We keep getting asked by sewage works for a machine that looks after a solar drying hall by itself: a bridge on rails that spreads wet sludge over the bed from its own hopper, then turns the bed as it dries. Today they do it with a loader and a man in the ammonia. We'd build 12 a year. The hall builder casts two kerbs, 12 m apart centre to centre, 300 mm wide, tops 256 mm above the bed floor, with room for 28 m of rail. They carry 35 kN a wheel.

The hopper takes 3,000 kg of sludge, about as heavy as water. Loaders tip at 2.7 m. A full load should be out within 20 minutes. Spread and turn at least 9 m of the width over at least 23 m of length. The bed is up to 150 mm deep; work it to within 50 mm of the floor without ever touching the concrete. Travel speed goes up to 10 m/min. Stay under 3 m high because of the fans, and within 300 mm outside the rail centres because of the columns. The hall is wet and runs from 5 to 45 °C, so electrics to IP54. Supply is 380 V three-phase, 25 A, at one end of the hall. Anyone standing in the bed in front of or behind the machine must be able to stop it within arm's reach.

We have the usual heavy-fabrication shop: machining, plate and section work, welding, assembly and painting. Foundries, forges, gear cutters, heat treaters, galvanisers, and plastics and rubber moulders are all within a day's drive.

---

**What the hall asks for**

Three loads size the machine: 3 t of sludge anywhere along a 12 m span, the drag of the tines, and one travel drive pushing alone. The tightest dimension is at the floor. The tines must pass within 50 mm of the concrete, so every millimetre of sag comes out of that gap.

**A hopper that crosses the bridge**

A hopper as wide as the bed would need a 10 m screw with bearings in the sludge, and the loader would have to fill it along its whole length. I use a 1.8 m hopper on a trolley between two girders. It holds about 3.2 m³ (1.8 m² of section x 1.76 m).

The trolley has 8,560 mm of travel. One outlet in the middle, 130 mm wide, would cover 8.69 m, short of the 9 m wanted. So there is an outlet near each end, and two screws carry the sludge to either one, depending on which way the motor turns. Together the outlets cover 10.3 m.

The screws are 200 mm across on 70 mm pipes, with 200 mm pitch. At 24 rpm two of them sweep 0.26 m³/min. That empties 3 m³ in 12 minutes if they run full, and in 19 at 60% fill.

One slide gate shuts both outlets. With 1.9 m of sludge above 0.091 m² of opening, the load on it is 1.7 kN. At a friction of 0.5 it needs about 0.9 kN, and the actuator gives 2 kN.

**Keeping 12 m stiff**

Each girder is an I section 280 mm deep. Alone, it would sag 36 mm under its half of the loaded hopper (two wheels of 10.2 kN, 2,750 mm apart, I = 91 x 10⁶ mm⁴). That is most of the tine gap. A girder deep enough to cure that would wall in the trolley's motors and grease points. Instead, a frame of 80 mm square tube stands on each girder: eight posts, a top chord and sloping end braces, with the hopper passing between the two frames. I estimate 12 mm of sag at midspan, still to be measured.

Girders, posts and chords are S355. Flanges are butted at the thirds and webs at midspan, so everything comes from 6 m stock and the web's butt stays clear of the flanges'. The track bars are lined to gauge and welded last, after the bridge has finished moving from the other welds.

**Two rotors, not one**

Each rotor is a tube 88.9 x 12.5 mm with 112 tines, on bearings 5,275 mm apart. It sags 7 mm under its own weight. A single rotor of twice the length would sag sixteen times as much, about 110 mm, and hit the floor. Tine tips run 45 mm above the concrete; after both sags at least 26 mm is left.

One 2.2 kW gearmotor (310 N m, 62 rpm) drives both rotors through 18 and 24 tooth sprockets: 413 N m at 46 rpm, or 2 kN at the tips. Weight and drag bend each tube by 25 MPa each way, a range of about 50 MPa at the tine welds, so their toes are peened. The outer bearing lets the stub float 4 mm each way.

The chains reach down into a full bed, so a sheet pan shields the lower sprockets. Above the pan they run in a sheet sleeve welded between the hangers, with a bolted hood over the upper sprockets; left open, they could draw in a hand.

**Travelling square on two rails**

Each carriage has two 250 mm wheels and drives the front one. A 0.75 kW gearmotor gives 280 N m; the 17 to 31 tooth chain makes that 510 N m, or 4 kN a side, at 10 m/min. The tines and rolling need about 2.7 kN in all. With an empty hopper the front wheels grip with about 3.7 kN at a friction of 0.15, so grip is the limit, not torque. The controller slows the travel when a wheel slips.

The motor stands upright with the chain beside it, because a motor lying across the rail would use up the 300 mm to the columns.

Over 40 K the bridge grows 6 mm, or 3 mm each way if the rails are gauged at about 25 °C. The wheel grooves have 7.5 mm a side over the rail head, and only the left rail guides. Four side rollers, 1,460 mm apart along that rail, take 33 kN if one drive pushes alone (4 kN x 12 m / 1.46 m). Encoders on the rear axles let the controller keep the two ends level.

**Making twelve a year**

At this volume no mould or pattern earns its place. Frames are sawn tube and flat. Hopper, wheel boxes and covers are laser-cut and folded, so they need bend radii and open corners. Wheels, sprockets and gears are turned 42CrMo4; travel axles are C45. Gate, screw pipes and flights are 304, and the screw shafts are hardenable 420 for the seals to run on. The rotors are S355, and most of the rest is painted S235.

Bought in are gearmotors, bearing units, chains, encoders, the actuator, the cable reel and the electrics.

**Power to a moving hopper**

A drag chain would lie open to falling sludge on both axes. Along the hall, flat cable hangs in eleven loops from a wire at 2,620 mm. Across the bridge, a motor reel feeds the trolley, which carries its own sealed inverters, so only power, 24 V and a data pair cross. The cabinet has a closed-circuit cooler that keeps the hall's air out. Isolator and operator panel are on the rear festoon post, outside the bed.

**Stopping it**

A pull wire runs 325 mm ahead of the tines and another along the rear. At 167 mm/s, half a second of switching delay uses 84 mm, and braking on the front wheels about 20 mm more. With the wire's own give, I allow 180 mm in all.

That leaves the tines 145 mm from where the wire was touched, so they mustn't run on: the rotor gearmotor has a spring-closed brake of 16 N m. In half a second of delay at 46 rpm they make 0.4 of a turn before it grips.

The front wire ends 0.9 m short of the right kerb, so the right carriage has a stop button on its front as well as its rear.

**Putting it together and looking after it**

Kerbs, rails and stops come first. The bridge is welded as one piece 12.2 m long, then each carriage is located by dowels and bolted with eight M20 at every girder end. Rotors hang on bolted pillow blocks and drop out downward. Their chains are threaded through the sleeve and closed at the top, then the hood is bolted on. The hopper unit is lowered between the frames last, then the festoon is hung. Travel motors slide 22 mm in slots to take up chain wear; the rotor motor is raised on thicker shims. Screw bearings unbolt from outside the hopper.

**Check against the targets**

- Payload 3,000 kg: room met, 3.2 m³; sag to be tested; strength still to be worked out for girders and frame joints.
- Loading height 2.7 m: met, rim at 2.35 m and level sensor with its cable at about 2.43 m.
- Emptying in 20 minutes: to be tested, since it depends on screw fill.
- Width 9 m: met, 10.3 m spread and 10.2 m turned. A 375 mm strip between the rotors isn't turned.
- Length 23 m: met, 24.4 m both spread and turned. The bridge has 25.3 m between its end switches, and the rotors run 0.94 m ahead of the outlets.
- Within 50 mm of the floor, never touching: met by calculation at 45 mm, with 26 mm left after sag; to be measured under load. The 5 mm to spare must cover kerb and floor errors, so the hall builder has to give his tolerances first.
- Bed 150 mm deep: room met at the rotors, whose tubes run 205 mm above the floor, though whether 2 kN at the tips turns a full bed needs a trial; missed at the chain pan, which drags 28 mm deep through a full bed, and about 40 mm when the bridge sags under a full hopper. Before release it must clear a full bed, which takes smaller rotor sprockets and a slower gearmotor, or the buyer must agree that it may plough the strip that isn't turned. With about 15 teeth on the rotors, the pan rises 36 mm, and its side plates must be cut flush with the sheet to gain the last 4 mm; the same 413 N m pulls a chain with 6.8 kN instead of 4.2 kN, so the load on the gearmotor's shaft, the hubs on the 60 mm journals and the chain centres have to be worked out first.
- Speed 10 m/min: just met, 10.05 m/min at the motors' rated speed.
- Height 3 m: met, 2,706 mm at the festoon posts.
- 300 mm outside the rail centres: met, 229 mm at the chain guard bolts.
- Wheel load 35 kN: met by estimate, about 28 kN with the full hopper at the left end and the machine at 4.6 t empty.
- Supply 25 A: met, about 19 A.
- IP54: to be tested on the finished machine.
- 5 to 45 °C: growth met, 3 mm each way in 7.5 mm of groove play; not shown for the electrics, whose ratings at 45 °C, and the cabinet's heat against its 300 W cooler, must be checked before release.
- Stop within reach: met. Behind, a stop button on each carriage covers the corners beyond the wire; in front, one on the right carriage covers the last 0.9 m to the kerb.
- Twelve a year: no special tooling needed, but the shop hours for one machine a month have yet to be counted.
- Working by itself: open; sensors and controller are in the model, the control program isn't yet.

Weak spots I accept: rotor power is modest, so a stiff crust slows the travel; and the tine welds need regular inspection. Their life stays open: 2,760 cycles an hour at a 50 MPa range must be set against the weld's fatigue class before release.

One other I don't accept: the chain pan in a full bed must be cured, or agreed with the buyer, before release. The model still has the larger rotor sprockets and faster gearmotor.

design.py (build123d, millimetres) builds the pieces and their assembly, and ends with product, the parts list, where each made piece names the folder of its shop programs. Part 1 of 5:

FILE: design.py
"""Rail-mounted sludge spreading and turning bridge. X runs along the bridge, Y along the rails, Z up from the floor of the bed."""
import math
from collections import defaultdict, namedtuple
from functools import cache
from itertools import product as pairs

from build123d import *


SIDES = (-1, 1)
Sprocket = namedtuple("Sprocket", "chain teeth bore hub length")
Chain = namedtuple("Chain", "pitch roller tooth plate width")
Cycloid = namedtuple("Cycloid", "ring height length shaft shaft_length key_length base bolts")


def flat(w, h):
    return {"type": "rect", "w": w, "h": h}


def box_tube(w, h, wall):
    return {"type": "box", "w": w, "h": h, "wall": wall, "r": 1.5 * wall}


def pipe(d, wall):
    return {"type": "tube", "d": d, "wall": wall}


def angle(w, h, wall):
    return {"type": "angle", "w": w, "h": h, "wall": wall}


def channel(w, h, wall):
    return {"type": "channel", "w": w, "h": h, "wall": wall}


# Fits and standard sizes
SLIP, PRESS, PLAY = 0.02, 0.09, 0.06
CHAMFER, BORE_CHAMFER, ROOT = 1, 1.5, 1
CLEAR = {4: 4.5, 6: 6.6, 8: 9, 10: 11, 12: 14, 14: 16, 16: 18, 20: 22}
KEYS = {30: (8, 7, 4), 45: (14, 9, 5.5), 50: (14, 9, 5.5), 55: (16, 10, 6), 60: (18, 11, 7), 65: (18, 11, 7)}  # DIN 6885: width, height, depth in the shaft
KEY_ROOM = 0.3
CHAIN_12B, CHAIN_16B = Chain(19.05, 12.07, 11, 16, 22), Chain(25.4, 15.88, 16, 21, 35)  # ISO 606
PILLOW_HEIGHT, PILLOW_BOLTS, PILLOW_FOOT, PILLOW_RING, PILLOW_SCREW = 70, 184, 25, (-25, 40), 32  # UCP212
FLANGE_W, FLANGE_H, FLANGE_FOOT, FLANGE_BOLTS, FLANGE_BOLT = 143, 40, 16, 111, 14  # UCF210
FLANGE_RING_D, FLANGE_RING, FLANGE_SCREW = 70, (3, 55), 47
PILOT_FLANGE, PILOT_FOOT, PILOT_BOLTS, PILOT_D, PILOT_L = 165, 14, 97.6, 110, 12  # UCFC210
JOURNAL, SHAFT = 60, 50
LOCK_WASHERS = {8: (8.7, 16.6, 2), 12: (13, 25.4, 3), 14: (15.2, 23, 3), 16: (17, 30.7, 3.2), 20: (21.4, 30.7, 3)}  # bore, outside, thickness
BUFFER_D, BUFFER_H, BUFFER_STUD = 60, 40, 16
WASHER_D, WASHER_T = 70, 6
BRACKET, BRACKET_W, BRACKET_REACH, BARREL, BARREL_L, LOCK_NUT_H = angle(80, 80, 6), 60, 50, 30, 24, 6

# Track; the rail is 22 kg/m light rail
SPAN = 12000
RAIL_X = SPAN / 2
TRACK, RAILS = (-10500, 17500), 4
KERB_W, KERB_H, KERB_PAST = 300, 256, 300
RAIL_H, RAIL_HEAD, RAIL_FOOT, RAIL_TOE = 94, 51, 94, 8
WHEEL_SET = 0.03  # the bridge's weight presses the treads so far into the rail
RAIL_TOP, RAIL_L = KERB_H + RAIL_H, (TRACK[1] - TRACK[0]) / RAILS
CLIP, CLIP_L, CLIP_X, CLIP_BOLT, CLIP_SLOT = flat(80, 20), 80, 72, 80, 14  # the slots let the rail be lined 7 each way
SOLE, SOLE_T = (260, 110), 6  # cast in flush, each with its pair of sockets
CLIP_YS = range(-9500, TRACK[1], 1200)
STOP, STOP_W, STOP_BOLTS, STOP_BUFFER = angle(250, 250, 20), 240, (100, 200), 215
RAIL_GAP = 20  # room to grow at each end
STOP_YS = [end + s * RAIL_GAP for s, end in zip(SIDES, TRACK)]
ANCHOR_DEPTH = 100
SWITCH_X, HOME_Y, SWITCH_SCREWS, SWITCH_H, SWITCH_BACK = 95, -7700, 56, 36, 35
OVERTRAVEL = 200  # from an end switch to the buffer

# Bridge
GIRDER_Y, GIRDER_H = 650, 280
TOP_FLANGE, WEB = flat(120, 15), flat(8, 250)
BOTTOM_FLANGE, TRACK_BAR, TRACK_Y = flat(200, 15), flat(40, 20), 550.5  # the wheel flanges have 2.5 a side
SIDE_PLATE_X, SIDE_PLATE_T, SIDE_PLATE_L = 5855, 25, 1570
END_PLATE_T, END_PLATE_W = 16, 310
GIRDER_HALF = SIDE_PLATE_X - END_PLATE_T
FLANGE_L = 2 * GIRDER_HALF / 3
DECK = RAIL_TOP + GIRDER_H
JOINT_BOLT_Y, JOINT_BOLT_ZS, JOINT_DOWELS = 95, (430, 500, 570, 720), ((-95, 650), (95, 650))
DOWEL, DOWEL_L = 16, 32
TRUSS, CHORD_Z = box_tube(80, 80, 5), 1210
POST_PITCH = 1500
POST_XS = (-5030, *range(-4000, 5001, POST_PITCH))
KNEE_X, BRACE_ANGLE, SPLICE_X = {-1: -5375, 1: 5130}, {-1: 36, 1: 30}, POST_XS[4]
SHOE_HEEL, SHOE_W, SHOE_T, SHOE_BOLTS, SHOE_HOLE, SHOE_SHIM = 195, 190, 12, (110, 140), 20, 3  # the shim is picked, 1 to 6, once the dowels are in
CROSS, CROSS_L, PLAN_BRACE, PLAN_BRACE_L, PLAN_ANGLE = box_tube(40, 80, 4), 1400, angle(40, 40, 4), 1800, 45
GUSSET, GUSSET_T = (50, 80), 12
SPLICE_L, SPLICE_H, SPLICE_T = 300, 190, 8
DUCT, DUCT_L, DUCT_XS, DUCT_Z = channel(180, 40, 3), 5000, (-5350, -150), 485
FINGER, FINGER_W, FINGER_XS = (34, 148), 40, range(100, DUCT_L, 1200)
SIGN, SIGN_T, SIGN_XS, SIGN_Z = 175, 1, (-2870, -1125, 2190, 4660), 497

# End carriages
BOX_W, BOX_H, BOX_T, BOX_R, BOX_Y = 240, 186, 8, 12, (300, 1212)
WHEEL_Y, WHEEL_D, WHEEL_RIM, WHEEL_W, WHEEL_GROOVE, WHEEL_BORE = 1000, 250, 280, 90, 66, 65
TREAD_CROWN, TREAD_FLAT, TREAD_FLARE, TREAD_ROOT = 0.3, 30, 2.5, 3
AXLE_Z = RAIL_TOP + WHEEL_D / 2
PAD_L, PAD_T, PAD_WINDOW = 424, 20, (104, 270)
BOX_Z = AXLE_Z + PILLOW_HEIGHT + PAD_T
BOX_TOP = BOX_Z + BOX_H
PILLOW_X, JOURNAL_END, COLLAR_D = 85, 130, 80
ENCODER_BORE, ENCODER_L, ENCODER_ARM, ENCODER_SCREW = 30, 44, 60, 43
TRAVEL_PINION, WHEEL_SPROCKET = Sprocket(CHAIN_12B, 17, 30, 60, 56), Sprocket(CHAIN_12B, 31, 50, 90, 56)
PINION_X, MOTOR_Y, TAKE_UP = 154, -11, 22  # centres for 128 links; the motor slides back in slots as the chain wears
MOTOR_X, MOTOR_HEIGHT, MOTOR_BOLTS, MOTOR_GLAND = 85, 100, (84, 190), (-140, 330)
ROLLER_D, ROLLER_W, ROLLER_STUD, ROLLER_THREAD = 72, 29, 24, (24.5, 49.5)  # NUKR72
ROLLER_BRACKET, ROLLER_REACH, ROLLER_RELIEF, ROLLER_Y, ROLLER_Z = flat(100, 30), 105, (76, 8), 730, RAIL_TOP + 6
ROLLER_X = (RAIL_HEAD + ROLLER_D) / 2 + 2.5
FOOT_T, BASE_T = 19, 15
SHELF_L, SHELF_W, RIB_H = 270, 300, 170
GUARD_Y, GUARD_H, GUARD_DEPTH, GUARD_X, GUARD_BOLTS, COVER_T = (-1115, 115), 224, 66, 222, 260, 2
TAB, TAB_L, TAB_HOLE, SPACER = flat(12, 40), 150, 14, pipe(20, 5)
STRIKER_X, STRIKER_DROP, STRIKER_ROOT, STRIKER_TONGUE = 198, 98, (90, 145), 110  # a cam as long as the shelf: it holds a switch as far as the buffer

# Rotors, their hangers and their drive
ROTOR_MID, ROTOR_Y, HANGER_NEAR, HANGER_FAR = -285, -940, 100, 5375
ARM, ARM_ROOT, HANGER_FRONT, HANGER_FOOT = box_tube(40, 80, 4), -630, -1170, 270
HANGER_POST, LOWER_ARM, LOWER_ARM_ROOT = box_tube(80, 40, 4), flat(30, 80), -560
BAR, BAR_Z = box_tube(30, 50, 3), 510
ROTOR_Z = RAIL_TOP - LOWER_ARM["w"] - PILLOW_HEIGHT
ROTOR_TUBE, STUB_BORE, STUB_DEPTH, STUB_COLLAR, STUB_COLLAR_L, STUB_NECK, STUB_L = pipe(88.9, 12.5), 70, 90, 100, 12, 72, 32
ROTOR_FLOAT, DOG_SLOT = 4, (8, 3, 3)  # the outer bearing floats so far each way; a dog-point screw in a slot of the stub turns its ring
DOG_SCREW_L, DOG_D, DOG_L = 12, 7, 2.5  # ISO 4028 M10
SEAT_ROOM, REAM_STOCK = 5, 0.4  # a seat in a tube is reamed so much deeper than its shaft goes
ROTOR_L = HANGER_FAR - HANGER_NEAR - 2 * (STUB_L - PILLOW_RING[0])
TINE_R, TINE_T, TINE_ROOT, TINE_TIP, TINE_SWEEP, TINE_BOW = 205, 12, 38, 10, 16, (190, 230)
TINE_PITCH, TINES, TINE_ROWS, TINE_PHASE = 185, 28, 4, 45
ROTOR_LEAD = {-1: 0, 1: 180 / TINE_ROWS}  # the rotors strike in turn, one row at a time
ROTOR_PINION, ROTOR_SPROCKET = Sprocket(CHAIN_16B, 18, 45, 80, 33), Sprocket(CHAIN_16B, 24, 60, 100, 42)
ROTOR_CHAIN_X = ROTOR_PINION.length - CHAIN_16B.tooth / 2
ROTOR_DRIVE, DRIVE_Y = Cycloid(230, 150, 215, 45, 82, 56, (195, 330), (145, 290)), -860  # frame XWD4
MOTOR_D, MOTOR_L, BRAKE_L, CYCLOID_FOOT, CYCLOID_BOLT = 165, 300, 70, 24, 14
DRIVE_X = ROTOR_MID + ROTOR_PINION.length - 1 - ROTOR_DRIVE.shaft_length
PLATFORM_Z = DECK + ARM["w"]
SHIM_L, SHIM_W, SHIM_T = 190, 40, 5  # centres for 68 links; thicker shims take up wear
DRIVE_Z = PLATFORM_Z + BASE_T + SHIM_T + ROTOR_DRIVE.height
PLATFORM_L, PLATFORM_W, PLATFORM_ARM_L, PLATFORM_ARM_X = 390, 400, 420, -700
PAN, PAN_HALF, PAN_EAR, PAN_BOLT_Y = ((125, PILLOW_HEIGHT - 1.5), (125, -62), (68, -122)), 55, (140, 185), 162  # keeps the chains out of the bed; y, z of the sheet's middle
SLEEVE_Y, SLEEVE_Z, SLEEVE_HALF = (-1057, -761), (ROTOR_Z + PILLOW_HEIGHT + 1, PLATFORM_Z - 1), HANGER_NEAR - ARM["h"] / 2  # shuts the chains in from the pan to the hood
HOOD_X, HOOD_TOP, HOOD_FOOT, HOOD_SLOT = (-47, 59), DRIVE_Z + 105, 97, (32, 40)  # x from the rotors' middle; the slot lets the gearmotor rise on thicker shims
HOOD_BAR_AT, HOOD_BAR_L, HOOD_BOLTS = (80, -878), 240, 160

# Pull wires along both sides; the front one runs 325 ahead of the tines, and the bridge stands 180 after it is touched
TRIP_Y, TRIP_XS = 1470, {-1: [ROTOR_MID + x for x in (-HANGER_FAR, HANGER_NEAR, HANGER_FAR)], 1: (-5300, -540, 4800)}
TRIP_ARM, TRIP_ARM_Y, TRIP_BOLTS, TRIP_H, TRIP_SWITCH, TRIP_RING = flat(12, 60), (-470, 40), 44, 21, (130, 64, 50), 100

# Hopper; x from its middle
HOPPER_X, HOPPER_HALF, HOPPER_END_T, WALL_T, TROUGH_T, WALL_R, BAND_T = -4515, 882, 8, 5, 4, 5, 3
HOPPER_END = HOPPER_HALF + HOPPER_END_T
WALL = ((619.5, 2002), (588, 2002), (588, 1240), (210.5, 690), (210.5, 645))  # y, z of the sheet's middle
BAND = ((621, 1990), (621, 2012), (557, 2348), (517, 2348))
TROUGH = ((215, 675), (215, 505))
BEAM_Y = 450
HOPPER_END_EDGE = ((598, 2030), (598, 1237), (227, 695), (227, 640), (BEAM_Y, 565), (BEAM_Y, 440))
BAND_END_EDGE = ((627, 1990), (627, 2012), (562, 2354))
LUG_X, LUG_Z, LUG_H, LUG_W, LUG_T, LUG_CAP = 515, 1264, 198, 145, 6, 94  # the feet clear the chords by 8, and catch the hopper if a wheel or axle fails
OUTLET, OUTLET_X = (130, 350), 805  # one at each end, so that the sludge reaches both edges of the raked bed
GATE_W, GATE_T, GATE_Z, GATE_END, GATE_TAIL, GATE_STROKE, GATE_LAP, GATE_STRIP = 370, 12, 489, 983, (893, -226), 150, 15, 40
GUIDE, LEDGE, GUIDE_EDGE = flat(20, 14), flat(35, 6), 207
GATE_ARM, GATE_YOKE, GATE_PIN = flat(40, 20), flat(15, 50), (913, -196, 780)
SPINE, SPINE_X, SPINE_Z = flat(6, 80), (-1050, 925), 535  # runs in both hopper ends and keeps the gate from cocking
GATE_EYE, GATE_SLOT = 12.2, 12  # the arm's upright slot keeps side load off the actuator's rod
CLEVIS_D, CLEVIS_L, CLEVIS_GRIP, E_CLIP = 12, 46, 41, (10, 20, 1.2)  # DIN 6799: groove, outside, thickness
UPRIGHT, UPRIGHT_XS, ACTUATOR_BLOCK, ACTUATOR_SCREWS, ROD_D = flat(40, 10), (1112, 1400), 76, (-22, 22), 20

SCREW_Y, SCREW_Z, SCREW_D, SCREW_PITCH, FLIGHT_T, FLIGHTS = 105, 615, 200, 200, 4, 16
SCREW_PIPE, SCREW_HALF = pipe(70, 12), 876  # the wall round the seats bears the cross pins under reversing torque
STUB_X, PIN_XS, PIN_D, PIN_L = 745, (770, 850), 12, SCREW_PIPE["d"]
SEAL_LAND, SEAL_W, SEAL_HOUSING_L, SEAL_SPIGOT = 60, 10, 42, 100
SEALS = {"Shaft seal": (80, -3), "Outer seal": (90, 13)}  # outside, and seat from the hopper's end
GREASE_Z, DRAIN_Z, DRAIN_D, NIPPLE_TAP, PILOT_TAP = 10, 26, 5, 8, (22, 30)  # grease between the seals purges the inner lip; leaks drain ahead of the bearing
BEARING_X, SHOULDER_GAP = HOPPER_END + SEAL_HOUSING_L - PILOT_L, 3  # the bearing at the gear is clamped and takes the thrust; the other has the gap
GEAR_MODULE, GEAR_TEETH, GEAR_W, GEAR_HUB, GEAR_L, GEAR_SCREW, GEAR_ROOT, BACKLASH = 6, 35, 36, 90, 62, 11, 2, 0.4
SHOULDER_X, GEAR_X = (BEARING_X + z for z in FLANGE_RING)
FEEDER_DRIVE, FEEDER_X = Cycloid(280, 160, 230, 55, 92, 63, (240, 410), (150, 370)), 1190  # frame XWD5
COUPLING_X, COUPLING_SCREWS, DRIVE_SHAFT_END = (982, 1172), ((SHAFT, 35), (FEEDER_DRIVE.shaft, 170)), 1090
FEEDER_BASE = (1086, 1440)

BEAM, BEAM_X, TIE = channel(180, 60, 8), (-1288, 1758), flat(80, 12)
TROLLEY_WHEEL_D, TROLLEY_RIM, TROLLEY_WHEEL_W, TROLLEY_HUB, TROLLEY_FLOAT = 200, 220, 56, 85, 0.5
TROLLEY_Z = RAIL_TOP + BOTTOM_FLANGE["h"] + TRACK_BAR["h"] + TROLLEY_WHEEL_D / 2
BEAM_TOP = TROLLEY_Z + BEAM["w"] / 2
TROLLEY_AXLE_XS, AXLE_TAP = (-1190, 1560), (21, 28)
TROLLEY_HUB_Y = BEAM_Y + BEAM["wall"] + FLANGE_RING[1]
TROLLEY_AXLE_HALF = TROLLEY_HUB_Y + TROLLEY_WHEEL_W + TROLLEY_FLOAT  # the end washers seat on the axle, so their bolts put no load on the bearings
TRAVERSE_Y, TORQUE_PLATE, TORQUE_BOLTS, TORQUE_Z = 325, (130, 70, 200), 70, 165
BUSH_D, BUSH_L, BUSH_NOSE = 25, 28, 2
TORQUE_FACE = BEAM_Y + BUSH_NOSE - BUSH_L - TRAVERSE_Y
TROLLEY_BUFFER_Y = BEAM_Y
PROXIMITY_XS, FLAG_L, FLAG_Y, FLAG_GAP = (POST_XS[0], POST_XS[6]), 300, -500, 8  # the flag covers each switch for the last 165; the trolley stops in 50
TERMINAL_BOX, TERMINAL_BOX_AT, TROLLEY_EARTH = (160, 100, 200), (1250, 370), (1120, 340)
MODULE, MODULE_BOLTS, INVERTER_DEPTH, INVERTER_XS, BUS_DEPTH, BUS_X = (236, 156), (200, 100), 127, (-450, 150), 45, 550  # on the rear beam's web
ANCHOR_POST, ANCHOR_Z, TRAVERSE_LEAD = flat(70, 10), 717, (385, 630)
COVER_X, COVER_Y, COVER_TOP, COVER_FOOT, COVER_BOLTS, COVER_BOLT_Y = (-1284, -915), 470, 810, 508, (-1262, -950), 493

# Mast, festoon and cable reel
MAST, MAST_AT, MAST_TOP, MAST_FOOT, MAST_FOOT_T = pipe(42.4, 4), (5560, -715), 2560, 110, 16
TOW_ARM, TOW_Y, TOW_BOLTS, TOW_NOSE = flat(60, 10), -400, (0, -200), 50
FORK_GAP, FORK_PRONG, FORK_Z, FORK_T = 36, 20, (-220, 20), 8  # straddles the wire at any sag and pushes the carriers back; z from the wire
CARRIER_BUMPER = (50, 110)  # longer than saddle and cable, so that bunched carriers don't pinch it
TOW_REACH = TOW_Y - MAST_AT[1] + TOW_ARM["w"] / 2
ROPE_D, ROPE_X, ROPE_Z = 8, 5640, 2620  # at 8 kN the wire sags 100 beside the towing arm; it is drawn straight
FESTOON_Z, LOOP_CABLE, RIBBON_W, RIBBON_T, SADDLE_D = 2535, 2750, 40, 10, 80  # flat cable, clamped on saddles
CLAMP_BOX = ((-40, 40), (-280, -120), (-60, 0))
TERMINAL_D, TERMINAL_SLEEVE, TERMINAL_GRIP, TERMINAL_THREAD = 16, 120, 80, (100, 260)  # swaged on once the carriers are threaded
CARRIER_YS = (1900, 4200, 6500, 8700, 10900, 12900, 14300, 15400, 16200, 16900)
WIRE_POST, POST_TOP, POST_FOOT, POST_FOOT_T, POST_ANCHORS, POST_YS = box_tube(100, 200, 8), 2700, (300, 380), 25, (220, 300), (TRACK[0], TRACK[1] + 800)
STATION = {"Isolator": ((300, 200, 150), 950), "Operator panel": ((260, 300, 110), 1450), "Terminal box": (TERMINAL_BOX, 1950)}  # behind the rear post: height, width, depth; z
STATION_STOP_Z, STATION_EARTH_Z = 1210, 200
REEL_AT, REEL_D, REEL_CORE, REEL_X = (75, 1000, 1075), 520, 340, (15, 135)
REEL_BOLTS, REEL_PLATFORM, REEL_MID, REEL_ARM_Y, REEL_MOTOR_Z = (110, 220), (220, 280), -85, 660, -290
FAIRLEAD_Y, FAIRLEAD, FAIRLEAD_T, FAIRLEAD_BOLTS = 660, (430, 150), 8, (390, 100)
FAIRLEAD_ROLLER, FAIRLEAD_GAP, LEAD_IN, LEAD_IN_AT = 160, 20, 100, (185, 82)
HORN_X, BED_SENSOR_XS, LEVEL_Y, SENSOR_H = 250, (-3000, 2400), 400, 50

# Cabinet and what it holds
CABINET, CABINET_AT, CABINET_WALL = (600, 250, 500), (5475, 730, 370), 2
CABINET_BOLTS, CABINET_POST = list(pairs((-200, 120), (70, 430))), flat(40, 20)
PANEL_X, PANEL_Z, PANEL_Y, PANEL_T = (-275, 200), (26, 474), 14, 5
PANEL_SCREWS, DOOR_SCREWS = list(pairs((-262, 130), (40, 460))), [(288, 100), (288, 400)]
HINGE_AT, HINGE_ZS, KNUCKLE_D, KNUCKLE_H, HINGE_PIN, DOOR_SWING = (-308, 257), (100, 400), 14, 20, 6, 90
RIM_W, RIM_STOP, GASKET_T, GASKET_GAP = 23, 14, 3, 2  # the foam is squeezed by a third, to solid stops
EAR, EAR_T = 7, 5
COOLER, COOLER_AT, COOLER_SCREWS, COOLER_SEAL = (525, 153, 340), (0, 300), (460, 270), 12  # on the door; the hall's air stays outside
VENTS, VENT_D = ((-110, 360), (110, 240)), 125
EARTH_STUD, DOOR_STUD, EARTH_STUD_L, EARTH_LUG = (235, 390), (-250, 390), 20, 7
DEVICES = {  # width, depth, height; places on the panel
    "Inverter": ((68, 150, 128), [(x, 370) for x in (-190, -90, 10)]),
    "Cabinet heater": ((40, 60, 90), [(100, 370)]),
    "PLC": ((110, 75, 100), [(-110, 225)]),
    "Safety relay": ((23, 115, 100), [(-30, 225)]),
    "Power supply": ((50, 120, 100), [(20, 225)]),
    "Relay module": ((70, 70, 85), [(95, 225)]),
    "Contactor": ((45, 95, 85), [(20, 95), (80, 95)]),
    "Fuse block": ((90, 70, 85), [(-132, 95)]),
    "Motor breaker": ((45, 90, 90), [(-60, 95)]),
    "Mains terminal": ((60, 90, 80), [(160, 95)]),
    "Terminal strip": ((45, 75, 170), [(-205, 125), (170, 320)]),
}
LANES = {  # cables in the duct: diameter, height
    "left motor": (12, 415), "rotor motor": (12, 432), "slip rings": (16, 452), "reel motor": (10, 470), "left stop": (6, 484), "left encoder": (6, 496),
    "left proximity": (6, 508), "left bed": (6, 520), "horn": (6, 532), "right bed": (6, 544)}
LEFT_ENTRIES = LANES | {"rear wire": (6, 556)}
GLANDS, GLAND_L, GLAND_PLATE = {6: 17, 10: 22, 12: 27, 16: 33, 20: 40}, 18, 4  # M12, M16, M20, M25 and M32: cable, and width over the corners
ENTRY_YS = {name: (155, 195)[k % 2] for k, name in enumerate(LEFT_ENTRIES)}  # two staggered rows
TERMINAL_Y, BACK_ENTRY_X = 80, 275
BACK_ENTRIES = {"supply": (20, 660), "right motor": (12, 700), "right proximity": (6, 728), "front wire": (6, 752)}
RIGHT_ENTRIES = {"right stop": (6, 612), "right encoder": (6, 636)}

# Sizes that follow from those above
HANGER_Y = HANGER_FRONT + HANGER_POST["h"] / 2
FLOOR_L = WHEEL_Y - PAD_L / 2 - BOX_Y[0]
SPROCKET_END = PINION_X + WHEEL_SPROCKET.length
CHAIN_RUN = Vector(0, ROTOR_Y - DRIVE_Y, ROTOR_Z - DRIVE_Z)
OUTPUT_SHOULDER = ROTOR_MID - ROTOR_PINION.length - DRIVE_X
TIE_Z = BEAM_TOP - BEAM["w"] + TIE["w"] / 2
TRAVEL = [end - s * (BUFFER_H + WHEEL_D / 2 + WHEEL_Y) for s, end in zip(SIDES, STOP_YS)]
TRAVERSE = [s * (SIDE_PLATE_X - BUFFER_H - TIE["h"]) - end - HOPPER_X for s, end in zip(SIDES, BEAM_X)]
FEEDER_BASE_Z = SCREW_Z - FEEDER_DRIVE.height - SHIM_T  # the shims are picked, 3 to 7, to line up the coupling
SPINE_Y = GATE_TAIL[1] - SPINE["w"] / 2
FLAG_X = (sum(PROXIMITY_XS) - sum(TRAVERSE)) / 2 - HOPPER_X
PROXIMITY_Z = BEAM_TOP + BRACKET["h"] + FLAG_GAP + BARREL_L - BRACKET["wall"]
SHOE_Z = BOX_TOP + SHOE_SHIM
TRIP_Z = PLATFORM_Z + TRIP_ARM["w"]
ROPE_ENDS = [face - s * (TERMINAL_SLEEVE - TERMINAL_GRIP) for s, face in zip(SIDES, POST_YS)]
WAND = ((30, 125), (-0.2, 0.2), (SWITCH_H / 2 - 2.5, SWITCH_H / 2 + 2.5))
BOX_EAR = 15
BOX_EARS = [(s * (TERMINAL_BOX[0] / 2 + BOX_EAR), 0) for s in SIDES]
STATION_SCREWS = [z + s * (size[0] / 2 + BOX_EAR) for size, z in STATION.values() for s in SIDES]
CLIP_SOCKETS = [(s * CLIP_BOLT, y) for y in CLIP_YS for s in SIDES]
STOP_SOCKETS = [(0, end + s * y) for s, end in zip(SIDES, STOP_YS) for y in STOP_BOLTS]
KERB_SOCKETS = CLIP_SOCKETS + STOP_SOCKETS
END_SWITCH_YS = [end + s * (SHELF_W / 2 - OVERTRAVEL) for s, end in zip(SIDES, TRAVEL)]
SWITCHES = [(-1, END_SWITCH_YS[0]), (-1, HOME_Y), (-1, END_SWITCH_YS[1]), (1, HOME_Y)]  # kerb, y
SWITCH_SOCKETS = [(s * SWITCH_X, y + k * SWITCH_SCREWS / 2) for s, y in SWITCHES for k in SIDES]
DEVICE_SCREWS = [(x, z + s * (size[2] / 2 + EAR)) for size, places in DEVICES.values() for x, z in places for s in SIDES]

# Turned pieces: diameter and the z at which it ends, after the z at which the piece starts
SEAT = PILLOW_X + PILLOW_RING[0]
AXLE_STEPS = (-JOURNAL_END, (JOURNAL - SLIP, -SEAT), (COLLAR_D, -WHEEL_W / 2), (WHEEL_BORE + PRESS, SEAT), (JOURNAL - SLIP, JOURNAL_END))
DRIVE_AXLE_STEPS = (*AXLE_STEPS[:-1], (JOURNAL - SLIP, PINION_X), (WHEEL_SPROCKET.bore - SLIP, SPROCKET_END))
IDLER_AXLE_STEPS = (*AXLE_STEPS, (ENCODER_BORE - SLIP, JOURNAL_END + ENCODER_L + 8))
STUB_STEPS = (-STUB_DEPTH, (STUB_BORE - PLAY, 0), (STUB_COLLAR, STUB_COLLAR_L), (STUB_NECK, STUB_L))
STUB_BEARING = STUB_L - PILLOW_RING[0]
OUTER_STUB_STEPS = (*STUB_STEPS[:-1], (STUB_NECK, STUB_L - ROTOR_FLOAT), (JOURNAL - SLIP, STUB_BEARING + PILLOW_RING[1] + 5))
INNER_STUB_STEPS = (*STUB_STEPS, (JOURNAL - SLIP, STUB_BEARING + HANGER_NEAR - 3))
WHEEL_STEPS = (-WHEEL_W / 2, (WHEEL_RIM, WHEEL_W / 2))
TREAD_HALF = [(WHEEL_RIM / 2 + 4, WHEEL_GROOVE / 2 + TREAD_FLARE), (WHEEL_D / 2 - TREAD_CROWN, WHEEL_GROOVE / 2), (WHEEL_D / 2, TREAD_FLAT / 2)]
TREAD = [*TREAD_HALF, *[(r, -z) for r, z in reversed(TREAD_HALF)]]
TROLLEY_WHEEL_STEPS = (0, (TROLLEY_HUB, 6), (TROLLEY_RIM, 15), (TROLLEY_WHEEL_D, TROLLEY_WHEEL_W))
GEAR_STEPS = (0, (GEAR_HUB, GEAR_L - GEAR_W), (GEAR_MODULE * (GEAR_TEETH + 2), GEAR_L))
SEAL_HOUSING_STEPS = (1 - HOPPER_END_T, (SEAL_SPIGOT - 0.3, 0), (PILOT_FLANGE, SEAL_HOUSING_L))
SEAL_BORES = ((PILOT_D, SEAL_HOUSING_L - PILOT_L - 1), *reversed(SEALS.values()), (SEAL_LAND + 1, SEAL_HOUSING_STEPS[0]))  # diameter, floor
SCREW_STUB_STEPS = (0, (SHAFT - SLIP, SCREW_HALF - STUB_X))
GEAR_SHAFT_STEPS = (*SCREW_STUB_STEPS, (SEAL_LAND, SHOULDER_X - STUB_X), (SHAFT - SLIP, GEAR_X + GEAR_L - 1 - STUB_X))
TAIL_SHAFT_STEPS = (*SCREW_STUB_STEPS, (SEAL_LAND, SHOULDER_X - SHOULDER_GAP - STUB_X), (SHAFT - SLIP, COUPLING_X[0] - STUB_X))
DRIVE_SHAFT_STEPS = (*TAIL_SHAFT_STEPS[:-1], (SHAFT - SLIP, DRIVE_SHAFT_END - STUB_X))

# Key seats: shaft, length, middle
WHEEL_KEY = (WHEEL_BORE, 70, 0)
SPROCKET_KEY = (WHEEL_SPROCKET.bore, 50, PINION_X + WHEEL_SPROCKET.length / 2)
ROTOR_KEY = (JOURNAL, 40, INNER_STUB_STEPS[-1][1] - 24)
DOG_SEAT = (JOURNAL, DOG_SLOT[0] + 2 * ROTOR_FLOAT, STUB_BEARING + PILLOW_SCREW)
GEAR_KEY = (SHAFT, 50, GEAR_X + GEAR_L / 2 - STUB_X)
COUPLING_KEY = (SHAFT, 100, DRIVE_SHAFT_END - STUB_X - 55)
TROLLEY_KEYS = [(*GEAR_KEY[:2], s * (TROLLEY_HUB_Y + TROLLEY_WHEEL_W / 2 - 1)) for s in SIDES]
TRAVERSE_KEY = (*COUPLING_KEY[:2], TRAVERSE_Y)

PLANES = {"X": Plane.YZ, "Y": Plane.ZX, "Z": Plane.XY}
CUT = Mode.SUBTRACT


# ---------------------------------------------------------------- features

def grid(a, b, centre=(0, 0)):
    return [(centre[0] + i * a / 2, centre[1] + j * b / 2) for i, j in pairs(SIDES, SIDES)]


def both(half):
    return (-half, half)


def mirrored(points):
    return [*points, *[(-u, v) for u, v in reversed(points)]]


def block(x, y, z, r=0, axis="Z", mode=Mode.ADD):
    """A block between limits, its edges along the axis rounded by r."""
    u, v, w = {"X": (y, z, x), "Y": (z, x, y), "Z": (x, y, z)}[axis]
    with BuildSketch(PLANES[axis].offset(w[0]), mode=Mode.PRIVATE) as outline:
        with Locations((sum(u) / 2, sum(v) / 2)):
            RectangleRounded(u[1] - u[0], v[1] - v[0], r) if r else Rectangle(u[1] - u[0], v[1] - v[0])
    extrude(outline.sketch, w[1] - w[0], mode=mode)


def boss(d, axis, start, end, at=((0, 0),), mode=Mode.ADD):
    """Cylinders along an axis; at is on the next two axes (X: y, z; Y: z, x; Z: x, y)."""
    with BuildSketch(PLANES[axis].offset(start), mode=Mode.PRIVATE) as outline:
        with Locations(*at):
            Circle(d / 2)
    extrude(outline.sketch, end - start, mode=mode)


def holes(d, axis, start, end, at=((0, 0),)):
    boss(d, axis, start, end, at, CUT)


def hexagon(across, start, end):
    with BuildSketch(Plane.XY.offset(start), mode=Mode.PRIVATE) as outline:
        RegularPolygon(across / 2, 6, major_radius=False)
    extrude(outline.sketch, end - start)


def prism(points, axis, start, end, mode=Mode.ADD):
    with BuildSketch(PLANES[axis].offset(start), mode=Mode.PRIVATE) as outline:
        Polygon(*points, align=None)
    extrude(outline.sketch, end - start, dir=PLANES[axis].z_dir, mode=mode)


def stock(section, axis, start, end):
    """A length of a stock section."""
    kind, w, h, wall = section["type"], section.get("w"), section.get("h"), section.get("wall")
    with BuildSketch(PLANES[axis].offset(start), mode=Mode.PRIVATE) as outline:
        if kind == "rect":
            Rectangle(w, h)
        elif kind == "box":
            RectangleRounded(w, h, section["r"])
            RectangleRounded(w - 2 * wall, h - 2 * wall, section["r"] - wall, mode=CUT)
        elif kind == "tube":
            Circle(section["d"] / 2)
            Circle(section["d"] / 2 - wall, mode=CUT)
        elif kind == "angle":
            Polygon((0, 0), (w, 0), (w, wall), (wall, wall), (wall, h), (0, h), align=None)
        else:
            Polygon(*mirrored([(w / 2, 0), (w / 2, h), (w / 2 - wall, h), (w / 2 - wall, wall)]), align=None)
    extrude(outline.sketch, end - start)


def mitre(point, outward):
    split(bisect_by=Plane(point, z_dir=outward), keep=Keep.BOTTOM)


def folded(path, t, r, axis, start, end):
    """Sheet folded along a path of its middle, with inside radius r."""
    points = [Vector(p) for p in path]
    ways = [(b - a).normalized() for a, b in zip(points, points[1:])]
    turns = list(zip(points, ways[:1] + ways, ways + ways[-1:]))
    skin = {s: [p + Vector(0, 0, s).cross(a + b) * (t / 2 / (1 + a.dot(b))) for p, a, b in turns] for s in SIDES}
    with BuildSketch(PLANES[axis].offset(start), mode=Mode.PRIVATE) as outline:
        Polygon(*skin[-1], *reversed(skin[1]), align=None)
        for s in SIDES:
            for corner, (_, a, b) in list(zip(skin[s], turns))[1:-1]:
                fillet(outline.vertices().sort_by_distance(corner)[0], r if a.cross(b).Z * s > 0 else r + t)
    extrude(outline.sketch, end - start, dir=PLANES[axis].z_dir)


def spun(profile, axis="Z", centre=(0, 0, 0), mode=Mode.ADD):
    """A solid of revolution from (radius, place along the axis)."""
    frame = PLANES[axis]
    with BuildSketch(Plane(centre, frame.x_dir, -frame.y_dir), mode=Mode.PRIVATE) as outline:
        Polygon((0, profile[0][1]), *profile, (0, profile[-1][1]), align=None)
    revolve(outline.sketch, Axis(centre, frame.z_dir), mode=mode)


def turned(steps):
    """A stepped round with chamfered edges and a radius at each shoulder."""
    ends, radii = [steps[0], *(z for _, z in steps[1:])], [0, *(d / 2 for d, _ in steps[1:]), 0]
    corners = list(zip(ends, radii, radii[1:]))
    with BuildSketch(Plane.XZ, mode=Mode.PRIVATE) as outline:
        Polygon(*[(r, z) for z, a, b in corners for r in (a, b)], align=None)
        for z, a, b in corners:
            chamfer(outline.vertices().sort_by_distance((max(a, b), z))[0], CHAMFER)
            if min(a, b):
                fillet(outline.vertices().sort_by_distance((min(a, b), z))[0], ROOT)
    revolve(outline.sketch, Axis.Z)


def bore(d, start, end):
    r, c = d / 2, BORE_CHAMFER
    spun([(r + c, start), (r, start + c), (r, end - c), (r + c, end)], mode=CUT)


def blind_thread(d, core, depths, end, way, at=(0, 0)):
    """A tapped hole along z from an end face: depths of the thread and of the drilled hole."""
    thread, floor = (end + way * depth for depth in depths)
    spun([(d / 2, end), (d / 2, thread), (core / 2, thread), (core / 2, floor)], centre=(*at, 0), mode=CUT)


def tube_seats(d, depth, axis, half):
    """A reamed seat with a lead-in at each end of a tube."""
    r, drill, c, floor = d / 2, (d - REAM_STOCK) / 2, BORE_CHAMFER, half - depth - SEAT_ROOM
    for s in SIDES:
        spun([(r + c, s * half), (r, s * (half - c)), (r, s * floor), (drill, s * floor), (drill / 2, s * (floor - 0.3 * drill))], axis, mode=CUT)


def keyway_top(d):
    _, height, depth = KEYS[d]
    return d / 2 - depth + height + KEY_ROOM


def keyed_bore(d, start, end):
    bore(d, start, end)
    block((0, keyway_top(d)), both(KEYS[d][0] / 2), (start, end), mode=CUT)


def key(d, length, middle=0, mode=Mode.ADD, size=None):
    """A round-ended key on the +x side of a shaft along z, or its seat."""
    width, height, depth = size or KEYS[d]
    with BuildSketch(Plane((d / 2 - depth, 0, middle), (0, 0, 1), (1, 0, 0)), mode=Mode.PRIVATE) as outline:
        SlotOverall(length, width)
    extrude(outline.sketch, height, mode=mode)


def journal(d, axis, start, end, mode=Mode.ADD):
    """The running part of a bought unit, or its room in the case."""
    play, middle = PLAY * (mode == CUT), (start + end) / 2
    boss(d + play, axis, start - play, end + play, mode=mode)
    boss(d + 8 + play, axis, middle - 5 - play, middle + 5 + play, mode=mode)


def motor(d, axis, start, end, centre=(0, 0, 0)):
    """A ribbed induction motor from its flange to the end of its fan cowl."""
    r, way = d / 2, math.copysign(1, end - start)
    cowl = end - (end - start) / 3
    spun([(r + 2, start), (r + 2, start + way * 14), (r - 14, start + way * 14), (r - 14, cowl), (r, cowl), (r, end - way * 16), (r - 14, end), (r - 24, end), (r - 24, end - way * 3)], axis, centre)
    with BuildSketch(Plane(centre, PLANES[axis].x_dir, PLANES[axis].z_dir).offset(start + way * 30), mode=Mode.PRIVATE) as ribs:
        with PolarLocations(r - 10, 20, 9):
            Rectangle(14, 4)
    extrude(ribs.sketch, cowl - start - way * 30)


def pitch_radius(wheel):
    return wheel.chain.pitch / 2 / math.sin(math.pi / wheel.teeth)


def sprocket_steps(wheel):
    return (0, (wheel.hub, wheel.length - wheel.chain.tooth), (round(2 * pitch_radius(wheel) + 0.8 * wheel.chain.roller), wheel.length))


def tooth_gap(wheel):
    """ISO 606 gap on the +x axis: seat radius, flank radius, the seat's end and the flank's end."""
    roller, half = wheel.chain.roller, math.radians(65 - 45 / wheel.teeth)
    seat, flank = 0.505 * roller, 0.12 * roller * (wheel.teeth + 2)
    x, y, out = pitch_radius(wheel) - seat * math.cos(half), seat * math.sin(half), half - 0.85 * roller / flank
    return seat, flank, (x, y), (x + flank * (math.cos(out) - math.cos(half)), y + flank * (math.sin(half) - math.sin(out)))


def hub_screw(wheel):
    return (wheel.length - wheel.chain.tooth) / 2 - 2


def sprocket(wheel):
    turned(sprocket_steps(wheel))
    seat, flank, (x, y), (u, v) = tooth_gap(wheel)
    with BuildSketch(mode=Mode.PRIVATE) as gap:
        with BuildLine():
            RadiusArc((u, v), (x, y), flank)
            ThreePointArc((x, y), (pitch_radius(wheel) - seat, 0), (x, -y))
            RadiusArc((x, -y), (u, -v), flank)
            Polyline((u, -v), (u + seat, 0), (u, v))
        make_face()
    with BuildSketch(Plane.XY.offset(wheel.length), mode=Mode.PRIVATE) as gaps:
        with PolarLocations(0, wheel.teeth):
            add(gap.sketch)
    extrude(gaps.sketch, wheel.chain.tooth, dir=(0, 0, -1), mode=CUT)
    keyed_bore(wheel.bore, 0, wheel.length)


def roller_chain(small, large, centres):
    """A closed chain round a sprocket at the origin and a larger one along +x."""
    chain, a, b = small.chain, pitch_radius(small), pitch_radius(large)
    leave = math.pi / 2 + math.asin((b - a) / centres)
    on = lambda x, r, turn: Vector(x + r * math.cos(turn), r * math.sin(turn))
    gaps = lambda wheel: [math.remainder(k * math.tau / wheel.teeth, math.tau) for k in range(wheel.teeth)]
    links = round(centres / chain.pitch)
    pins = [on(0, a, t) for t in gaps(small) if abs(t) > leave - 0.3] + [on(centres, b, t) for t in gaps(large) if abs(t) < leave + 0.3]
    pins += [on(0, a, s * leave) * (1 - k / links) + on(centres, b, s * leave) * (k / links) for s in SIDES for k in range(2, links - 2)]
    with BuildSketch(mode=Mode.PRIVATE) as plates:
        for out, mode in ((chain.plate / 2, Mode.ADD), (-chain.plate / 2, CUT)):
            with BuildLine():
                first = ThreePointArc(*[on(0, a + out, t) for t in (leave, math.pi, -leave)])
                second = ThreePointArc(*[on(centres, b + out, t) for t in (-leave, 0, leave)])
                Line(first @ 1, second @ 0)
                Line(second @ 1, first @ 0)
            make_face(mode=mode)
    for s in SIDES:
        extrude(Pos(0, 0, s * (chain.tooth / 2 + 0.4)) * plates.sketch, (chain.width - chain.tooth) / 2 - 2, dir=(0, 0, s))
    boss(chain.roller, "Z", -chain.width / 2, chain.width / 2, pins)


def top_chord(side):
    """From the splice to the mitre at the knee."""
    length, half = abs(KNEE_X[side] - SPLICE_X), math.radians(BRACE_ANGLE[side] / 2)
    stock(TRUSS, "X", 0, length + TRUSS["h"])
    mitre((length, 0, 0), (math.cos(half), 0, -math.sin(half)))


def end_brace(side):
    """From the mitre at the knee to its foot on the shoe."""
    slope = math.radians(BRACE_ANGLE[side])
    length = (CHORD_Z - SHOE_Z - SHOE_T) / math.sin(slope)
    stock(TRUSS, "X", -TRUSS["h"], length + 2 * TRUSS["h"])
    mitre((0, 0, 0), (-math.cos(slope / 2), 0, -math.sin(slope / 2)))
    mitre((length, 0, 0), (math.sin(slope), 0, -math.cos(slope)))


def flight_face(side, inner=SCREW_PIPE["d"] / 2, outer=SCREW_D / 2):
    """One face of a flight in a plane through the axis; the sheet is cut more slantwise near the pipe."""
    radii = [inner + (outer - inner) * k / 6 for k in range(7)]
    return [(r, side * FLIGHT_T / 2 * math.hypot(1, SCREW_PITCH / math.tau / r)) for r in radii]


def half_turn(hand, upper, lower):
    with BuildLine(mode=Mode.PRIVATE) as path:
        Helix(SCREW_PITCH, SCREW_PITCH / 2, SCREW_D / 3, lefthand=hand < 0)
    with BuildSketch(Plane.XZ, mode=Mode.PRIVATE) as section:
        with BuildLine():
            Spline(*upper)
            Spline(*lower)
            Line(upper[0], lower[0])
            Line(upper[-1], lower[-1])
        make_face()
    sweep(section.sketch, path.line, is_frenet=True)


def screw_shaft(steps):
    turned(steps)
    holes(PIN_D, "Y", *both(SHAFT), [(x - STUB_X, 0) for x in PIN_XS])


def lip_seal(d):
    lip = SEAL_LAND / 2 - 0.4
    boss(d, "Z", 0, SEAL_W)
    spun([(lip + 2, 0), (lip, 2), (lip + 3, SEAL_W - 3), (lip, SEAL_W - 1), (lip, SEAL_W)], mode=CUT)


def insert_ring():
    """The inner ring of a UC210 insert."""
    journal(FLANGE_RING_D, "Z", FLANGE_RING[0], FLANGE_H - FLANGE_RING[0])
    boss(FLANGE_RING_D, "Z", *FLANGE_RING)
    bore(SHAFT, *FLANGE_RING)
    holes(10, "X", -FLANGE_RING_D / 2, 0, [(0, FLANGE_SCREW)])


def cycloid_feet(unit):
    return grid(*unit.bolts, (-unit.base[0] / 2, 0))


def cycloid_gland(unit):
    return Vector(-unit.length - 100, 62, MOTOR_D / 2 + 12)


def cycloid_case(unit, brake=0):
    """A foot-mounted cycloidal gearmotor behind its output face."""
    r, back, gland = unit.ring / 2, -unit.length, cycloid_gland(unit)
    spun([(48, 0), (58, -8), (62, -60), (r - 34, back + 85), (r, back + 80), (r, back + 58), (r - 4, back + 58), (r - 4, back + 42), (r, back + 42), (r, back + 24), (r - 30, back + 20), (MOTOR_D / 2, back)], "X")
    boss(15, "X", back + 14, back + 90, [((r - 12) * math.cos(a), (r - 12) * math.sin(a)) for a in (math.radians(22.5 + 45 * k) for k in range(8))])
    foot = (-unit.height, CYCLOID_FOOT - unit.height)
    prism(mirrored([(r - 10, foot[1]), (50, 0)]), "X", -120, -12)
    block((-unit.base[0], 0), both(unit.base[1] / 2), foot, 8)
    holes(CLEAR[CYCLOID_BOLT], "Z", *foot, cycloid_feet(unit))
    boss(22, "Z", 50, r - 8, [(-90, 0)])  # oil breather
    boss(28, "Y", *both(78), [(-30, -55)])  # oil sight glasses
    boss(40, "X", back + 63, back + 73, [(0, r + 15)])  # lifting eye
    holes(22, "X", back + 63, back + 73, [(0, r + 15)])
    motor(MOTOR_D, "X", back, back - MOTOR_L - brake)
    block((gland.X - 42, gland.X + 42), (-44, 44), (MOTOR_D / 2 - 28, gland.Z + 20), 8)
    boss(24, "Y", 40, gland.Y, [(gland.Z, gland.X)])
    journal(unit.shaft + 12, "X", -110, 0, CUT)


def cycloid_output(unit):
    journal(unit.shaft + 12, "Z", -110, 0)
    boss(unit.shaft + 12, "Z", 0, OUTPUT_SHOULDER)
    boss(unit.shaft - SLIP, "Z", 0, unit.shaft_length)
    key(unit.shaft, unit.key_length, (unit.shaft_length + OUTPUT_SHOULDER) / 2)


def barrel(head):
    """A fitting with an M30 x 1.5 barrel under its head."""
    spun([(BARREL / 2, -BARREL_L), (BARREL / 2, 0), *head])


def plug(tube, head):
    x, y = tube["w"] / 2, tube["h"] / 2
    block(both(x), both(y), (-head, 0), tube["r"])
    block(both(x - tube["wall"]), both(y - tube["wall"]), (0, 25), 3)


def wall_box(size):
    """A closed box with its lid and two ears."""
    w, d, h = size
    block(both(w / 2), both(d / 2), (0, h - 15), 8)
    block(both(w / 2 + 2), both(d / 2 + 2), (h - 15, h), 10)
    block(both(w / 2 + BOX_EAR + 10), both(BOX_EAR), (0, EAR_T))
    holes(CLEAR[6], "Z", 0, EAR_T, [(x, 0) for x in both(w / 2 + BOX_EAR)])


def saddle(z, top):
    """A half-round saddle under a flat cable at z, and the clamp over it."""
    r, half = SADDLE_D / 2, RIBBON_W / 2 + 1
    centre = z - RIBBON_T / 2 - r
    boss(SADDLE_D, "X", *both(half + 4), [(0, centre)])
    holes(SADDLE_D - 8, "X", *both(half), [(0, centre)])
    block(both(half + 4), both(r), (centre - r, centre), mode=CUT)
    block(both(half + 4), (-12, 12), (z + RIBBON_T / 2, top))
    for s in SIDES:
        block(sorted((s * half, s * (half + 4))), (-12, 12), (centre, top))


def knuckles(offset):
    """The limits in z of the door hinges' knuckles that lie so many heights off the middle ones."""
    return [(z + (offset - 0.5) * KNUCKLE_H, z + (offset + 0.5) * KNUCKLE_H) for z in HINGE_ZS]


def module(depth):
    """A sealed unit that is bolted through the beam's web."""
    block(both(MODULE[0] / 2), (-depth, 0), both(MODULE[1] / 2), 10, "Y")
    holes(8, "Y", -14, 0, swapped(grid(*MODULE_BOLTS)))


def swapped(points):
    return [(z, x) for x, z in points]


def device(name):
    w, d, h = DEVICES[name][0]
    block(both(w / 2), (0, d - 12), both(h / 2))
    block(both(w / 2), (d - 12, d), both(h / 2 - 4))
    block((-8, 8), (0, EAR_T), both(h / 2 + 2 * EAR - 2))
    holes(CLEAR[4], "Y", 0, EAR_T, [(z, 0) for z in both(h / 2 + EAR)])


# ---------------------------------------------------------------- track

@cache
def make_kerb():
    with BuildPart() as p:
        block(both(KERB_W / 2), (TRACK[0] - KERB_PAST, TRACK[1] + KERB_PAST), (0, KERB_H))
        chamfer(p.edges().filter_by(Axis.Y).group_by(Axis.Z)[-1], 8)
        with BuildSketch(Plane.XY.offset(KERB_H)):
            with Locations(*[(0, y) for y in CLIP_YS]):
                Rectangle(*SOLE)
        extrude(amount=-SOLE_T, mode=CUT)
        holes(16, "Z", KERB_H - ANCHOR_DEPTH - 10, KERB_H, KERB_SOCKETS)
        holes(6, "Z", KERB_H - 20, KERB_H, SWITCH_SOCKETS)
    return p.part


@cache
def make_sole_plate():
    with BuildPart() as p:
        block(both(SOLE[0] / 2 - 1), both(SOLE[1] / 2 - 1), (-SOLE_T, 0), 4)
        holes(CLEAR[16], "Z", -SOLE_T, 0, [(x, 0) for x in both(CLIP_BOLT)])
    return p.part


@cache
def make_rail():
    with BuildPart() as p:
        edge = [(RAIL_FOOT / 2, 0), (RAIL_FOOT / 2, RAIL_TOE), (30, RAIL_TOE), (5.5, 17), (5.5, 66), (RAIL_HEAD / 2, 72), (RAIL_HEAD / 2, RAIL_H + WHEEL_SET)]
        with BuildSketch(Plane.XZ) as section:
            Polygon(*mirrored(edge), align=None)
            fillet(section.vertices().group_by(Axis.Y)[-1], 8)
        extrude(amount=RAIL_L)
    return p.part


@cache
def make_rail_clip():
    with BuildPart() as p:
        stock(CLIP, "X", *both(CLIP_L / 2))
        block(both(CLIP_L / 2), (-CLIP["w"] / 2, RAIL_FOOT / 2 + 0.5 - CLIP_X), (-CLIP["h"] / 2, RAIL_TOE - CLIP["h"] / 2), mode=CUT)
        with BuildSketch():
            with Locations((0, CLIP_BOLT - CLIP_X)):
                SlotCenterToCenter(CLIP_SLOT, CLEAR[16], rotation=90)
        extrude(amount=CLIP["h"] / 2, both=True, mode=CUT)
    return p.part


@cache
def make_anchor_bolt():
    with BuildPart() as p:
        boss(16, "Z", -ANCHOR_DEPTH - CLIP["h"], 42)
        block((-25, 25), (-25, 25), (0, 6))
        hexagon(24, 6, 21)
    return p.part


@cache
def make_end_stop():
    with BuildPart() as p:
        stock(STOP, "X", *both(STOP_W / 2))
        holes(CLEAR[16], "Z", 0, STOP["wall"], [(0, y) for y in STOP_BOLTS])
        holes(12, "Y", 0, STOP["wall"], [(STOP_BUFFER, 0)])
    return p.part


@cache
def make_buffer():
    with BuildPart() as p:
        spun([(6, -BUFFER_STUD), (6, 0), (BUFFER_D / 2, 0), (BUFFER_D / 2, BUFFER_H - 8), (BUFFER_D / 2 - 8, BUFFER_H)])
    return p.part

@cache
def make_limit_switch():
    with BuildPart() as p:
        block((-SWITCH_BACK, 25), both(SWITCH_H / 2), (0, SWITCH_H), 4)
        block((4 - SWITCH_BACK, 21), both(SWITCH_H / 2 + 1.5), (7, SWITCH_H - 3), 3, "Y")  # covers
        block((-12, 12), both(SWITCH_SCREWS / 2 + 8), (0, 5))
        spun([(10, 25), (10, 40), (5, 42), (5, 50)], "X", (0, 0, SWITCH_H / 2))
        block(*WAND, mode=CUT)
        holes(CLEAR[6], "Z", 0, 5, [(0, y) for y in both(SWITCH_SCREWS / 2)])
    return p.part


@cache
def make_switch_leaf():
    with BuildPart() as p:
        block(*WAND)
    return p.part


@cache
def make_terminal_box():
    with BuildPart() as p:
        wall_box(TERMINAL_BOX)
    return p.part


@cache
def make_isolator():  # its handle turns a quarter
    with BuildPart() as p:
        size = STATION["Isolator"][0]
        wall_box(size)
        boss(66, "Z", size[2], size[2] + 10)
        block((-30, 30), (-7, 7), (size[2], size[2] + 36), 5)
    return p.part


@cache
def make_operator_panel():
    with BuildPart() as p:
        size = STATION["Operator panel"][0]
        wall_box(size)
        block((-10, 95), (-85, 85), (size[2] - 2, size[2]), 3, mode=CUT)  # touch screen
        boss(29, "Z", size[2], size[2] + 14, [(-70, y) for y in range(-100, 101, 50)])  # mode key, start, reset and two jog buttons
    return p.part


@cache
def make_festoon_rope():
    with BuildPart() as p:
        boss(ROPE_D, "Y", *ROPE_ENDS)
    return p.part


@cache
def make_rope_terminal():
    with BuildPart() as p:
        boss(TERMINAL_D, "Z", -TERMINAL_SLEEVE, TERMINAL_THREAD[1])
        holes(ROPE_D, "Z", -TERMINAL_SLEEVE, TERMINAL_GRIP - TERMINAL_SLEEVE)
    return p.part


@cache
def make_festoon_post():
    with BuildPart() as p:
        stock(WIRE_POST, "Z", POST_FOOT_T, POST_TOP)
        holes(CLEAR[TERMINAL_D], "Y", *both(WIRE_POST["h"] / 2), [(ROPE_Z, 0)])
        holes(6, "Y", 0, WIRE_POST["h"] / 2, [(z, 0) for z in STATION_SCREWS])
        holes(8, "Y", 0, WIRE_POST["h"] / 2, [(STATION_EARTH_Z, 0)])
    return p.part


@cache
def make_post_cap():
    with BuildPart() as p:
        block(both(WIRE_POST["w"] / 2), both(WIRE_POST["h"] / 2), (0, LUG_T), WIRE_POST["r"])
    return p.part


@cache
def make_festoon_foot():  # on four M20 anchors of the hall's floor
    with BuildPart() as p:
        block(both(POST_FOOT[0] / 2), both(POST_FOOT[1] / 2), (0, POST_FOOT_T), 10)
        holes(CLEAR[20], "Z", 0, POST_FOOT_T, grid(*POST_ANCHORS))
    return p.part


@cache
def make_festoon_carrier():  # it runs on a wheel
    with BuildPart() as p:
        drop = ROPE_Z - FESTOON_Z
        saddle(-drop, 15 - drop)
        block((-12, 12), (-28, 28), (-20, 34), 12, "X")
        block((-3, 3), (-12, 12), (15 - drop, -20))
        block(both(CARRIER_BUMPER[0] / 2), both(CARRIER_BUMPER[1] / 2), (-20, -10))
        holes(ROPE_D + 0.4, "Y", -28, 28)
    return p.part


@cache
def make_festoon_clamp():
    with BuildPart() as p:
        saddle(FESTOON_Z - MAST_TOP, 0)
        block(*CLAMP_BOX, 8)
        block(both(RIBBON_W / 2), (CLAMP_BOX[1][1], 0), (-5, 0))
        holes(8, "Z", -12, 0, [(0, y) for y in TOW_BOLTS])
    return p.part


# ---------------------------------------------------------------- bridge

@cache
def make_top_flange():
    with BuildPart() as p:
        stock(TOP_FLANGE, "X", *both(FLANGE_L / 2))
    return p.part


@cache
def make_girder_web():
    with BuildPart() as p:
        stock(WEB, "X", *both(GIRDER_HALF / 2))
    return p.part


@cache
def make_bottom_flange():
    with BuildPart() as p:
        stock(BOTTOM_FLANGE, "X", *both(FLANGE_L / 2))
    return p.part


@cache
def make_track_bar():
    with BuildPart() as p:
        stock(TRACK_BAR, "X", *both(GIRDER_HALF / 2))
    return p.part


@cache
def make_web_splice():
    with BuildPart() as p:
        block(both(SPLICE_L / 2), both(SPLICE_T / 2), both(SPLICE_H / 2), 20, "Y")
    return p.part


@cache
def make_web_gusset():
    with BuildPart() as p:
        prism([(0, 0), (-GUSSET[0], 0), (-GUSSET[0], -GUSSET[1] / 2), (0, -GUSSET[1])], "X", *both(GUSSET_T / 2))
    return p.part


@cache
def make_cross_member():
    with BuildPart() as p:
        stock(CROSS, "Y", *both(CROSS_L / 2))
    return p.part


@cache
def make_plan_brace():
    with BuildPart() as p:
        stock(PLAN_BRACE, "X", *both(PLAN_BRACE_L / 2))
    return p.part


@cache
def make_girder_end_plate():
    with BuildPart() as p:
        block((0, END_PLATE_T), both(END_PLATE_W / 2), (0, SHOE_Z - RAIL_TOP), 8, "X")
        holes(CLEAR[20], "X", 0, END_PLATE_T, [(y, z - RAIL_TOP) for y in both(JOINT_BOLT_Y) for z in JOINT_BOLT_ZS])
        holes(DOWEL, "X", 0, END_PLATE_T, [(y, z - RAIL_TOP) for y, z in JOINT_DOWELS])
    return p.part


@cache
def make_brace_shoe():
    with BuildPart() as p:
        block((-SHOE_HEEL, SHOE_W / 2), both(SHOE_W / 2), (0, SHOE_T), 5)
        holes(SHOE_HOLE, "Z", 0, SHOE_T, grid(*SHOE_BOLTS))
    return p.part


@cache
def make_shoe_shim():
    with BuildPart() as p:
        block(both(SHOE_W / 2), both(SHOE_W / 2), (0, SHOE_SHIM), 5)
        holes(SHOE_HOLE, "Z", 0, SHOE_SHIM, grid(*SHOE_BOLTS))
    return p.part


@cache
def make_truss_post():
    with BuildPart() as p:
        stock(TRUSS, "Z", 0, CHORD_Z - TRUSS["h"] / 2 - DECK)
    return p.part


@cache
def make_left_top_chord():
    with BuildPart() as p:
        top_chord(-1)
    return p.part


@cache
def make_right_top_chord():
    with BuildPart() as p:
        top_chord(1)
    return p.part


@cache
def make_left_end_brace():
    with BuildPart() as p:
        end_brace(-1)
    return p.part


@cache
def make_right_end_brace():
    with BuildPart() as p:
        end_brace(1)
    return p.part


@cache
def make_hanger_arm():
    with BuildPart() as p:
        stock(ARM, "Y", -ARM["w"], ARM_ROOT - HANGER_Y)
        mitre((0, 0, 0), (0, -1, -1))
    return p.part


@cache
def make_hanger_post():
    with BuildPart() as p:
        stock(HANGER_POST, "Z", HANGER_FOOT - DECK - ARM["w"] / 2, ARM["w"])
        mitre((0, 0, 0), (0, 1, 1))
    return p.part


@cache
def make_bearing_arm():
    with BuildPart() as p:
        stock(LOWER_ARM, "Y", HANGER_FRONT + HANGER_POST["h"] - ROTOR_Y, LOWER_ARM_ROOT - ROTOR_Y)
        holes(16, "Z", *both(LOWER_ARM["w"] / 2), [(0, y) for y in both(PILLOW_BOLTS / 2)])
        holes(8, "Z", *both(LOWER_ARM["w"] / 2), [(0, y) for y in both(PAN_BOLT_Y)])
    return p.part


@cache
def make_guard_bar():
    with BuildPart() as p:
        stock(BAR, "X", *both((HANGER_FAR - HANGER_NEAR - HANGER_POST["w"]) / 2))
    return p.part


@cache
def make_platform_arm():
    with BuildPart() as p:
        stock(ARM, "Y", 0, PLATFORM_ARM_L)
    return p.part


@cache
def make_wire_arm():
    with BuildPart() as p:
        stock(TRIP_ARM, "Y", *TRIP_ARM_Y)
        holes(8, "Z", *both(TRIP_ARM["w"] / 2))
        holes(CLEAR[8], "Z", *both(TRIP_ARM["w"] / 2), [(0, y) for y in both(TRIP_BOLTS / 2)])
    return p.part


@cache
def make_eye_bolt():
    with BuildPart() as p:
        spun([(4, -13), (4, 0), (10, 0), (10, 4), (6, 8)])
        with Locations((0, 0, TRIP_H)):
            Torus(14, 4, rotation=(0, 90, 0))
    return p.part


@cache
def make_pull_wire_switch():
    with BuildPart() as p:
        w, d, h = TRIP_SWITCH
        block(both(w / 2), both(d / 2), (0, h), 8)
        boss(24, "Z", h, h + 12, [(25, 0)])  # reset knob
        boss(10, "X", 12 - TRIP_RING, 0, [(0, TRIP_H)])
        boss(30, "Y", -3, 3, [(TRIP_H, -TRIP_RING)])
        holes(18, "Y", -3, 3, [(TRIP_H, -TRIP_RING)])
        holes(8, "Z", 0, 14, [(0, y) for y in both(TRIP_BOLTS / 2)])
    return p.part


@cache
def make_drive_platform():
    with BuildPart() as p:
        block((-PLATFORM_L, 0), both(PLATFORM_W / 2), (0, BASE_T), 8)
        holes(CYCLOID_BOLT, "Z", 0, BASE_T, cycloid_feet(ROTOR_DRIVE))
    return p.part


@cache
def make_chain_sleeve():
    with BuildPart() as p:
        (front, rear), x, t = SLEEVE_Y, SLEEVE_HALF - COVER_T / 2, COVER_T
        folded([(-x, front + t / 2), (-x, rear), (x, rear), (x, front + t / 2)], t, t, "Z", *SLEEVE_Z)
    return p.part


@cache
def make_sleeve_front():
    with BuildPart() as p:
        block(both(SLEEVE_HALF), [SLEEVE_Y[0] + y for y in both(COVER_T / 2)], SLEEVE_Z)
    return p.part


@cache
def make_hood_bar():
    with BuildPart() as p:
        stock(TAB, "Y", *both(HOOD_BAR_L / 2))
        holes(8, "Z", *both(TAB["w"] / 2), [(0, y) for y in both(HOOD_BOLTS / 2)])
    return p.part
